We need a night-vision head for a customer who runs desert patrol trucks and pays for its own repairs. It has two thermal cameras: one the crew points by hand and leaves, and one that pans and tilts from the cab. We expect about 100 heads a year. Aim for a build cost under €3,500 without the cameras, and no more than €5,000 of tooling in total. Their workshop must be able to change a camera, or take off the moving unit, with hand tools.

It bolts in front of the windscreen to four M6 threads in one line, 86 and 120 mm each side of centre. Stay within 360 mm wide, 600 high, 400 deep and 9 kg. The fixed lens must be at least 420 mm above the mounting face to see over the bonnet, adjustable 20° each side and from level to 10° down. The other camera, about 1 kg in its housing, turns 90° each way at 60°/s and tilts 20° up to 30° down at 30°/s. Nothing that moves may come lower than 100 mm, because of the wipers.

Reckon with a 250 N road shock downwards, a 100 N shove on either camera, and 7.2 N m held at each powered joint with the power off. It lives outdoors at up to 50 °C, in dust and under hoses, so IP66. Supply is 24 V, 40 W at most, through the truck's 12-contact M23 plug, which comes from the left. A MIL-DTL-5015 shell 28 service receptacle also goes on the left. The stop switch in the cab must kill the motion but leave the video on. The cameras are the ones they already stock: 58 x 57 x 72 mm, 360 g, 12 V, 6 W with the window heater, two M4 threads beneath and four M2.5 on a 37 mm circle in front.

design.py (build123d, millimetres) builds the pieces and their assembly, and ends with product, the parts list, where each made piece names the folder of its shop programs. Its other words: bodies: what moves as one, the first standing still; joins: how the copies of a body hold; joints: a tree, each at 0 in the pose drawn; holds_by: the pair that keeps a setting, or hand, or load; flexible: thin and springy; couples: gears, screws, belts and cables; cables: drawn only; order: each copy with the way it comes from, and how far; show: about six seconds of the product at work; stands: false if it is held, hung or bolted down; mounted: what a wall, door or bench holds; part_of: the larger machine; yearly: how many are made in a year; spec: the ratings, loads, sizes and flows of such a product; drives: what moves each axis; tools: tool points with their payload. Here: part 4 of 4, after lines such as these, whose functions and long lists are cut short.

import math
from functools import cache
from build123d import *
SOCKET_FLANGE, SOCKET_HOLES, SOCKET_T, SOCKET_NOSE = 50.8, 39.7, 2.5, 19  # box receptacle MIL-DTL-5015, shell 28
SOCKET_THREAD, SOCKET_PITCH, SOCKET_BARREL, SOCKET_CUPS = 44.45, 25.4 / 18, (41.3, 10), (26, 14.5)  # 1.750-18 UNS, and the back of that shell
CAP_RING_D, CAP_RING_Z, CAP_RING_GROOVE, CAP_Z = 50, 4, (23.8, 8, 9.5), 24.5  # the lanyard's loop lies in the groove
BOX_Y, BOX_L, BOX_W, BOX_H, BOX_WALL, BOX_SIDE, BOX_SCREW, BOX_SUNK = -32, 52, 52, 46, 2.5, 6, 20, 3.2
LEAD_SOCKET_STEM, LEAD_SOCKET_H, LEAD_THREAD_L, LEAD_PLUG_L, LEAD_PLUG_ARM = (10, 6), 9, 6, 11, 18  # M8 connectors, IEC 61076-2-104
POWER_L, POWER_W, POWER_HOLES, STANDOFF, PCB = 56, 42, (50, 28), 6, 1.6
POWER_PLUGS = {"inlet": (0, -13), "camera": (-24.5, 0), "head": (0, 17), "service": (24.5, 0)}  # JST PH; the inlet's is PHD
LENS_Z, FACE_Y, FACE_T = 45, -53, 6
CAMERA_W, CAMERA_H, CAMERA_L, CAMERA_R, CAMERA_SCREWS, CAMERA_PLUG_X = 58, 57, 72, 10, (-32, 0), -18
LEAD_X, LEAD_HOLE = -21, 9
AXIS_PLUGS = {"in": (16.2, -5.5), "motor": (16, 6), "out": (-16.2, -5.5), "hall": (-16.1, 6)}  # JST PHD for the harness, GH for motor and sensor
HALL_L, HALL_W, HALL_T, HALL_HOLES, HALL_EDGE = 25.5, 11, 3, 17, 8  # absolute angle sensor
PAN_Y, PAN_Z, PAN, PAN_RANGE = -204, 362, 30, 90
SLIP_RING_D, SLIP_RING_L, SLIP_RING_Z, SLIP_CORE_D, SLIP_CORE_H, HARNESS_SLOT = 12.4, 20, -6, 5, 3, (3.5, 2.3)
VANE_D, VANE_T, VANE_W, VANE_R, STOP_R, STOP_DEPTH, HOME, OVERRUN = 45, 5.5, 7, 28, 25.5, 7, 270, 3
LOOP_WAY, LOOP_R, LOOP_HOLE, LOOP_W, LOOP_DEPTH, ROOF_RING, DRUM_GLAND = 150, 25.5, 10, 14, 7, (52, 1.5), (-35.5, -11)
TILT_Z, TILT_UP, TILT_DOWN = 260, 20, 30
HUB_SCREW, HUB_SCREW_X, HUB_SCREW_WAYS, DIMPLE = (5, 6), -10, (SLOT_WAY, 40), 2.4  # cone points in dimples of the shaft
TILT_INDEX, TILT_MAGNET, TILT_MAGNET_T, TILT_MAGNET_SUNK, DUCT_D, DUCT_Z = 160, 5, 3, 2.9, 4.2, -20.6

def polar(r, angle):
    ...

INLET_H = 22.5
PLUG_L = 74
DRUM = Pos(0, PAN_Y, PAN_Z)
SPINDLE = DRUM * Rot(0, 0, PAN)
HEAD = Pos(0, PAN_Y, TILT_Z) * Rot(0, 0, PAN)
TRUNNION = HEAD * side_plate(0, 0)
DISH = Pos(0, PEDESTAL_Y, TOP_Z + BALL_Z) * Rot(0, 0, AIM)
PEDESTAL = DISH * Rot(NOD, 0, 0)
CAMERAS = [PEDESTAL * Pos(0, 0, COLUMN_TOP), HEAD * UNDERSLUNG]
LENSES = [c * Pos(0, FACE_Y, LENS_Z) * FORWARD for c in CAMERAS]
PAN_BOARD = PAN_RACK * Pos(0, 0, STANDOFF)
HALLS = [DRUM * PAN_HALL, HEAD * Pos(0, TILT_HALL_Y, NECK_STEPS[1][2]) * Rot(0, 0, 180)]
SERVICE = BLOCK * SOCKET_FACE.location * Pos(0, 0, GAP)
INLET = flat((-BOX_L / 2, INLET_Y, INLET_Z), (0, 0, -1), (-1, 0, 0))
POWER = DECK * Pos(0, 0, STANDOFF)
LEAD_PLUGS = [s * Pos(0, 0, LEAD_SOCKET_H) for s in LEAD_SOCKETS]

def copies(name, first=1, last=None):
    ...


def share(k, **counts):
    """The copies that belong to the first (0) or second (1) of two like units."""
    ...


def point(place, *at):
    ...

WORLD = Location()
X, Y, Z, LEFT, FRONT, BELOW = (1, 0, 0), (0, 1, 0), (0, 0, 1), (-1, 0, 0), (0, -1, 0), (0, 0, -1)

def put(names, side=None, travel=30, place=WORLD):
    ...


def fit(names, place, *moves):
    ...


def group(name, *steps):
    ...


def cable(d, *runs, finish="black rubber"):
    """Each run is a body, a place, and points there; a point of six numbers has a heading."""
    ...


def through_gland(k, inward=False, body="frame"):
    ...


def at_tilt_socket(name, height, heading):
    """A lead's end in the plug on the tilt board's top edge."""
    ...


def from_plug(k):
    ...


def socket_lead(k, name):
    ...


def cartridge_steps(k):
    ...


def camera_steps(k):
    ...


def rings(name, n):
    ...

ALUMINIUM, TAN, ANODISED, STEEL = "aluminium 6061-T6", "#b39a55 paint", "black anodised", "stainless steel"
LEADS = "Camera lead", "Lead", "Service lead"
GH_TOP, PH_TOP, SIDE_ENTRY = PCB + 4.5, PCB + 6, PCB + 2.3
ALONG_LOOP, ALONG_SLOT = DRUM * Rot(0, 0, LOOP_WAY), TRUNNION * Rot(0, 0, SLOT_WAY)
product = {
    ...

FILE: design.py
    "drives": [
        # 2 x 60 to 1 at 40% in grease: the rated torques ask 21 N mm of the pan motor at 1200 rpm, and 31 of the tilt motor at 600.
        # The throated flanks bear along lines (DIN 3996): 110 MPa at 1 N m, 130 at 1.5, and 290 in a shove of 100 N on the moving hood, 7.2 N m; worm bronze bears 400.
        {"joint": "pan", "by": ["Motor-1", "Motor shaft-1"], "rated": 1, "peak": 2, "speed": 60},
        {"joint": "tilt", "by": ["Motor-2", "Motor shaft-2"], "rated": 1.5, "peak": 2, "speed": 30},
    ],
    "tools": [{"on": "Window-2", "at": point(LENSES[1]), "payload_kg": 1}],
    # Rails:   24 V, 1.4 A from the vehicle's fused feed: plug, inlet socket, power board J1, on two contacts each way; there two load-dump diodes in series, which clamp
    #          at 52 V, and behind them a 3.15 A time-lag fuse and a polarity switch.
    #          20 V, 0.7 A for the motors: a 60 V converter and a resetting fuse; out through J1 to the stop switch in the cab and back, then J2 and the head's lead to both boards.
    #          12 V, 1 A for the cameras and their window heaters: a second 60 V converter; by a resetting fuse to the fixed camera (J3), by another through J2 and the
    #          harness, with a return of its own, to the moving one, and by a 0.25 A limiter to the service socket (J4). The cameras' fuses hold 0.75 A, the motors' 1.1 A; all trip below 2 A.
    #          5 V, 35 mA on the pan and the tilt board, each from its own converter on the motor rail.
    # Motors:  0.7 A a phase while they turn, each from two DRV8871 bridges on its board (J3), by the motor's lead. The worms lock themselves: no brakes, and no current at rest.
    # Sensors: one absolute angle sensor an axis, to J4 of its board by its own lead: no homing. Commands come by RS-485; both video lines go straight to J1 and the service socket.
    # The tilt sensor's and the moving camera's leads stand up out of the taper's right pocket while the cartridge goes in; they are then pushed into its clip and plugged in
    # from above, 10 under the rim. The slip ring's lead, bonded in the flange's slot, lies half a turn round above that clip, and lets the turntable lift 60.
    # The moving camera's lead is bedded in silicone in the slot of the tilt wheel's hub, and flexes in its free run above that.
    # The pan sensor's lead lies on the drum's floor, below the vane's sweep, and runs back along the left wall; it is tacked to both with silicone.
    # Head, fixed camera and service socket are each wired and closed on the bench, and plugged into the power cover before the right cheek goes on.
    "cables": [
        cable(11, ("frame", INLET, (0, 0, INLET_H + PLUG_L, 0, 0, 1)), ("frame", WORLD, (-160, -43, 293), (-195, -46, 314), (-230, -50, 337))),
        cable(5, ("frame", INLET, (0, 0, -BOX_SIDE, 0, 0, -1)), ("frame", POWER, (*POWER_PLUGS["inlet"], -23, *Z), (*POWER_PLUGS["inlet"], -6, *Z))),
        socket_lead(0, "camera"), socket_lead(1, "head"), socket_lead(2, "service"),
        cable(3.5, from_plug(1), ("frame", WORLD, (-27, -78, 320, -1, 0.4, 0), (-38, -72, 333, *Z), (-35.5, -90, 351, *FRONT)),
              through_gland(2, True), ("frame", DRUM, (-36.5, 59.5, -16, -0.3, -1, -0.2), (-39.5, 47, -4, 0.1, 0.1, 1), (-37.5, 58, 6, *Y)), ("frame", PAN_BOARD, (*AXIS_PLUGS["in"], PH_TOP, 0.7, 0, -0.7))),
        cable(3, from_plug(0), ("frame", WORLD, (-20.5, -70.5, 366, -0.1, 1, 0), (-29.5, -58, 362), (-38, -67.5, 355.5, 0.1, -1, -0.1)),
              ("dish", DISH, (-26, 0.5, -48.5, 0.3, 0.3, 1)), through_gland(1, True, "fixed camera"),
              ("fixed camera", CAMERAS[0], (LEAD_X, 10, 13, *Y), (-20, 22, 12.8, *Y), (CAMERA_PLUG_X, 32, 23, *Z), (CAMERA_PLUG_X, 31, LENS_Z - 5, *Z))),
        cable(3.5, ("frame", SERVICE, (0, 9.7, -SOCKET_CUPS[1], 0, 1, -1)), through_gland(0), ("frame", WORLD, (-10, -29, 372, *X), (20, -59, 370, *FRONT), (20, -69, 368, *FRONT)),
              ("frame", LEAD_PLUGS[2], (LEAD_PLUG_ARM, 0, LEAD_PLUG_L, *LEFT))),
        cable(2.6, ("frame", PAN_BOARD, (*AXIS_PLUGS["out"], PH_TOP, -0.9, 0, 0.4)), ("frame", DRUM, (-34, 24, 7, 0.4, -1, 0.1)),
              ("frame", ALONG_LOOP, (LOOP_R, 0, 18, *Z), (LOOP_R - 8.2, 0, 26.5, *LEFT), (8.2, 0, 26.5, *LEFT), (0, 0, SLIP_RING_Z + SLIP_RING_L + SLIP_CORE_H, *BELOW))),
        cable(2.6, ("pan", SPINDLE, (-2.5, 0, SLIP_RING_Z, *BELOW)), ("pan", HEAD, (-2.5, 0, 80.3, *BELOW), (5.5, 0, 72.2, *X), (20, 0, 72.2, *X), (27.5, -9, 70, -0.2, -1, -0.2),
                                                                      (0, -27, 66, *LEFT), (-21, -16, 73, -0.6, 1, 0.1), (-26, 1.5, 73.5, *Y)), at_tilt_socket("in", SIDE_ENTRY, 1)),
        cable(2.4, at_tilt_socket("out", SIDE_ENTRY, -1), ("pan", HEAD, (-21, -7.5, 73.5, 0.4, -1, 0.1), (-17.5, -23.5, 60.5), (-4, -23.4, 54.1, *X), (4, -23.4, 54.1, *X), (18, -15, 40.5),
                                                         (19, -10, 33), (13, -5.5, 19.5)),
              ("tilt", ALONG_SLOT, (6.5, -0.5, 9, -1, 0.2, 0.2), (0, 0, 17, *Z)),
              ("tilt", HEAD, (29.2, 0, 0, *X), (36.8, 0, -7.6, *BELOW), (36.8, 0, -11.6, *BELOW), (34.5, 0, -17.1, -1, 0, -1), (20, 0, -31.6, -1, 0, -1)),
              ("tilt", CAMERAS[1], (-14, 8.5, 7.8, *Y), (-17, 22, 9.5), (CAMERA_PLUG_X, 31, 19, *Z), (CAMERA_PLUG_X, 31, LENS_Z - 5, *Z))),
        cable(2, ("frame", DRUM, (-12, 59, 6, *LEFT), (-17, 59, 6, *LEFT), (-23.5, 65.5, 6.5, 0, 1, -0.1), (-23, 71.5, 5.5, 0, 1, -0.3), (-29, 77, 1.5, -1, -0.1, -0.5)),
              ("frame", PAN_BOARD, (*AXIS_PLUGS["motor"], GH_TOP, -0.7, 0.3, -0.5))),
        cable(2, ("pan", HEAD, (-2, -12, 60, *FRONT), (-6.5, -19.5, 66.5, -1, -0.1, 0.8), (-16, -15.5, 71.5, -0.7, 1, 0)), at_tilt_socket("motor", PCB - SIDE_ENTRY, 1)),
        cable(1.5, ("frame", HALLS[0], (HALL_L / 2, HALL_W / 2, HALL_T / 2, *X)),
              ("frame", DRUM, (-20.5, -18, -15.5, -0.3, 1, -0.4), (-24.5, -7, -17.7, -0.6, 1, 0), (-32, 0.5, -16.5, -1, 1, 0.4), (-40.5, 13, -12.5, *Y), (-40.5, 28, -12, 0, 1, 0.2)),
              ("frame", PAN_BOARD, (*AXIS_PLUGS["hall"], GH_TOP, *BELOW))),
        cable(1.5, ("pan", HALLS[1], (-12, 3, HALL_T, *Z)),
              ("pan", HEAD, (15.5, -13, 16), (17.5, -12, 30), (15, -15, 46.5), (4, -23.4, 56.2, *LEFT), (-4, -23.4, 56.2, *LEFT), (-16.5, -21.5, 65.5), (-23.5, -16, 70.5, -0.3, 1, 0.1)),
              at_tilt_socket("hall", SIDE_ENTRY, 1)),
        # The cap's lanyard, from under a screw of the socket to a loop in the ring's groove
        cable(1, ("frame", SERVICE, (SOCKET_HOLES / 2, SOCKET_HOLES / 2 + 3.3, SOCKET_T + 0.6, *Y), (17, 30, 14), (12, 36, 40, *Z), (4, 34, 50, *LEFT), (-1, 31, 38, *BELOW), (-3, 29, 13),
                  *[(*polar(CAP_RING_GROOVE[0] + 0.55, a), sum(CAP_RING_GROOVE[1:]) / 2, *polar(1, a + 90), 0) for a in range(120, 481, 45)]), finish=STEEL),
    ],
    "order": [
        cartridge_steps(0), cartridge_steps(1), *camera_steps(0), *camera_steps(1),
        group("fixed camera", put("Pedestal-1"), put("Gland-2", BELOW, 50, CAMERAS[0]), put("Mount seal-1", Z, 10, CAMERAS[0]), put("@camera 1", Z),
              put(share(0, Mount_washer=2), BELOW, 60, CAMERAS[0]), put(share(0, Mount_screw=2), BELOW, 60, CAMERAS[0])),
        group("cradle", put("Yoke-1"), put("Ear dowel-1", X, 10, HEAD), put("Mount seal-2", BELOW, 10), put("@camera 2", BELOW), put(share(1, Mount_washer=2), Z, 60),
              put(share(1, Mount_screw=2), Z, 60)),
        group("sector", put("Tilt wheel-1"), put("Tilt magnet-1", (*polar(1, TILT_INDEX), 0), 10, TRUNNION)),
        group("vane", put("Pan vane-1"), put("Pan magnet-1", BELOW, 10)),
        group("ear", put("Ear cap-1"), put("Ear gasket-1", LEFT, 10, HEAD)),
        group("collar", put("Taper-1"), put("Neck gasket-1", BELOW, 10)),
        group("spindle", put("Pan shaft-1"), put("Flange dowel-1", Z, 60), put(["Slip ring case-1", "Slip ring core-1"], Z, 40)),
        group("table", put("Turntable-1"), put(["Table seal-1", "Table gasket-1"], BELOW, 10), put("@spindle", BELOW, 60),
              put(copies("Flange washer", 1, 4), Z, 60), put(copies("Flange screw", 1, 4), Z, 60)),
        group("sump", put("Lower drum-1"), put("Pan seal-1", BELOW, 10), put(rings("Pan bearing", 1), Z), put(share(0, Stop_pin=2, Drum_dowel=2), Z),
              put("Hall sensor-1", Z), put(share(0, Hall_screw=2), Z), put("Gland-3", Y), put("Drum gasket-1", Z)),
        group("roof", put("Upper drum-1"), put("Grommet-1", Z), put("Roof gasket-1", Z)),
        group("head", put("Neck-1"), put(copies("Neck dowel", 1, 2), Z),
              fit(rings("Tilt bearing", 1), HEAD, (8, 0, 0), (0, 0, 60)), fit(rings("Tilt bearing", 2), HEAD, (-8, 0, 0), (0, 0, 60)),
              put("Tilt seal-1", LEFT, 15, HEAD), put("Tilt seal-2", X, 15, HEAD), put("@sector", Z, 60),
              fit("Hall sensor-2", HEAD, (0, 0, 11), (0, -25, 15)), put(share(1, Hall_screw=2), Z, 40),
              put("@cradle", BELOW, 40), put("Ear seal-1", X, 10, HEAD), put("Tilt shaft-1", X, 70, HEAD),
              *[put(f"Hub screw-{n}", (*polar(1, a), 0), 30, TRUNNION) for n, a in enumerate(HUB_SCREW_WAYS, 1)],
              put("@ear", X, 15, HEAD), put(copies("Ear washer", 1, 2), X, 10, HEAD), put(copies("Ear screw", 1, 2), X, 20, HEAD),
              put("@collar", Z, 30), put("Mesh shim-1", Z, 65), put("@cartridge 2", Z, 70), put(copies("Neck screw", 1, 4), Z, 75),
              put("@table", Z, 60), put(copies("Table screw", 1, 4), Z, 60),
              put("@sump", Z, 50), put("Key-1", (*polar(1, HOME), 0), 5, SPINDLE), put("@vane", Z, 40), put("Pan wheel-1", Z, 40),
              put(rings("Pan bearing", 2), Z), put("Lock nut-1", Z),
              fit("@cartridge 1", DRUM, (0, 2.5, 0), (0, 0, 50)), put(copies("Cartridge dowel", 1, 2), Z, 40), put(copies("Cartridge screw", 1, 4), Z, 40),
              put("Wave washer-1", Z), put("@roof", Z), put(copies("Drum screw", 1, 4), Z, 40)),
        group("lid", put("@head"), put("Top plate-1", Z), put(copies("Hanging screw", 1, 4), Z), put(copies("Access plug", 1, 2), Z),
              put("@fixed camera", Z), put("Clamp dish-1", BELOW, 50), put("Clamp cup-1", BELOW, 10, PEDESTAL), put("Aiming screw-1", BELOW, 70, PEDESTAL)),
        group("cover", put("Power cover-1"), *[put(f"{name} socket-1", FRONT) for name in LEADS]),
        group("bracket", put("Floor-1"), put("Inlet gasket-1", BELOW), put("Inlet box-1", BELOW), put(copies("Inlet screw", 1, 4), Z, 40),
              put("Left gusset-1", LEFT), put("Seat block-1", BELOW), put(copies("Gusset screw", 1, 4), LEFT), put("Right gusset-1", X), put(copies("Gusset screw", 5, 8), X),
              put("Inlet socket-1", LEFT), put(copies("Standoff", 1, 4), Z), put("Power board-1", Z), put(copies("Power board screw", 1, 4), Z),
              put("Cover gasket-1", Z), put("@cover", Z, 40), put(copies("Cover screw", 1, 4), Z, 50)),
        group("cap", put("Cap ring-1"), put("Cap gasket-1", BELOW, 30, SERVICE), put("Service cap-1", Z, 20, SERVICE)),
        group("left side", put("Left cheek-1"), put("Gland-1", X), put("Block seal-1", LEFT), put("Connector block-1", LEFT), put(copies("Block screw", 1, 2), X),
              put("Socket gasket-1", Z, 20, SERVICE), put("Service socket-1", Z, 20, SERVICE), put(copies("Socket screw", 1, 4), Z, 40, SERVICE), put("@cap", Z, 25, SERVICE)),
        put(copies("Base block", 1, 2)), put(copies("Foot", 1, 2), Z), put(copies("Foot bolt", 1, 4), Z, 45), put("Upright-1", Y), put(copies("Upright screw", 1, 4), Y),
        put("Shelf-1", FRONT), put(copies("Upright screw", 5, 7), Y), put("Seat pad-1", Z), put("@bracket", Z),
        put(copies("Seat washer", 1, 2), BELOW), put(copies("Seat bolt", 1, 2), BELOW, 45), put(copies("Upright screw", 8, 9), Y),
        put("@left side", LEFT), put(copies("Cheek screw", 4, 6), LEFT), put("@lid", FRONT, 260), put(copies("Cheek screw", 1, 3), LEFT), put(copies("Top screw", 1, 2), Y),
        *[fit(f"{name} plug-1", WORLD, (0, -8, 0), (90, 0, 0)) for name in LEADS],
        put("Right cheek-1", X), put(copies("Cheek screw", 7, 12), X), put("Vehicle plug-1", LEFT), put("Cable tie-1", LEFT),
    ],
    "show": [
        {"move": {"pan": -PAN - 60, "tilt": 0}, "seconds": 1.5},
        {"move": {"pan": -PAN - 20, "tilt": TILT_DOWN - 5}, "seconds": 1},
        {"move": {"pan": 75 - PAN, "tilt": 5 - TILT_UP}, "seconds": 2},
        {"move": {"pan": 0, "tilt": 0}, "seconds": 1.5},
    ],
    "stands": False,
    "mounted": copies("Base block", 1, 2),
    "part_of": "vehicle",
    "spec": {
        "grams": 7000,
        "volts": 24, "watts": 40, "ip": 66,
        "loads": [{"on": "Top plate-1", "newtons": 250, "way": list(BELOW)},  # a road shock of 5 g
                  {"on": "Hood-2", "newtons": 100, "way": list(Y)},
                  {"on": "Hood-1", "newtons": 100, "way": list(Y)},
                  {"joint": "pan", "newton_metres": 7.2}, {"joint": "tilt", "newton_metres": 7.2}],  # that shove, held without power
    },
}
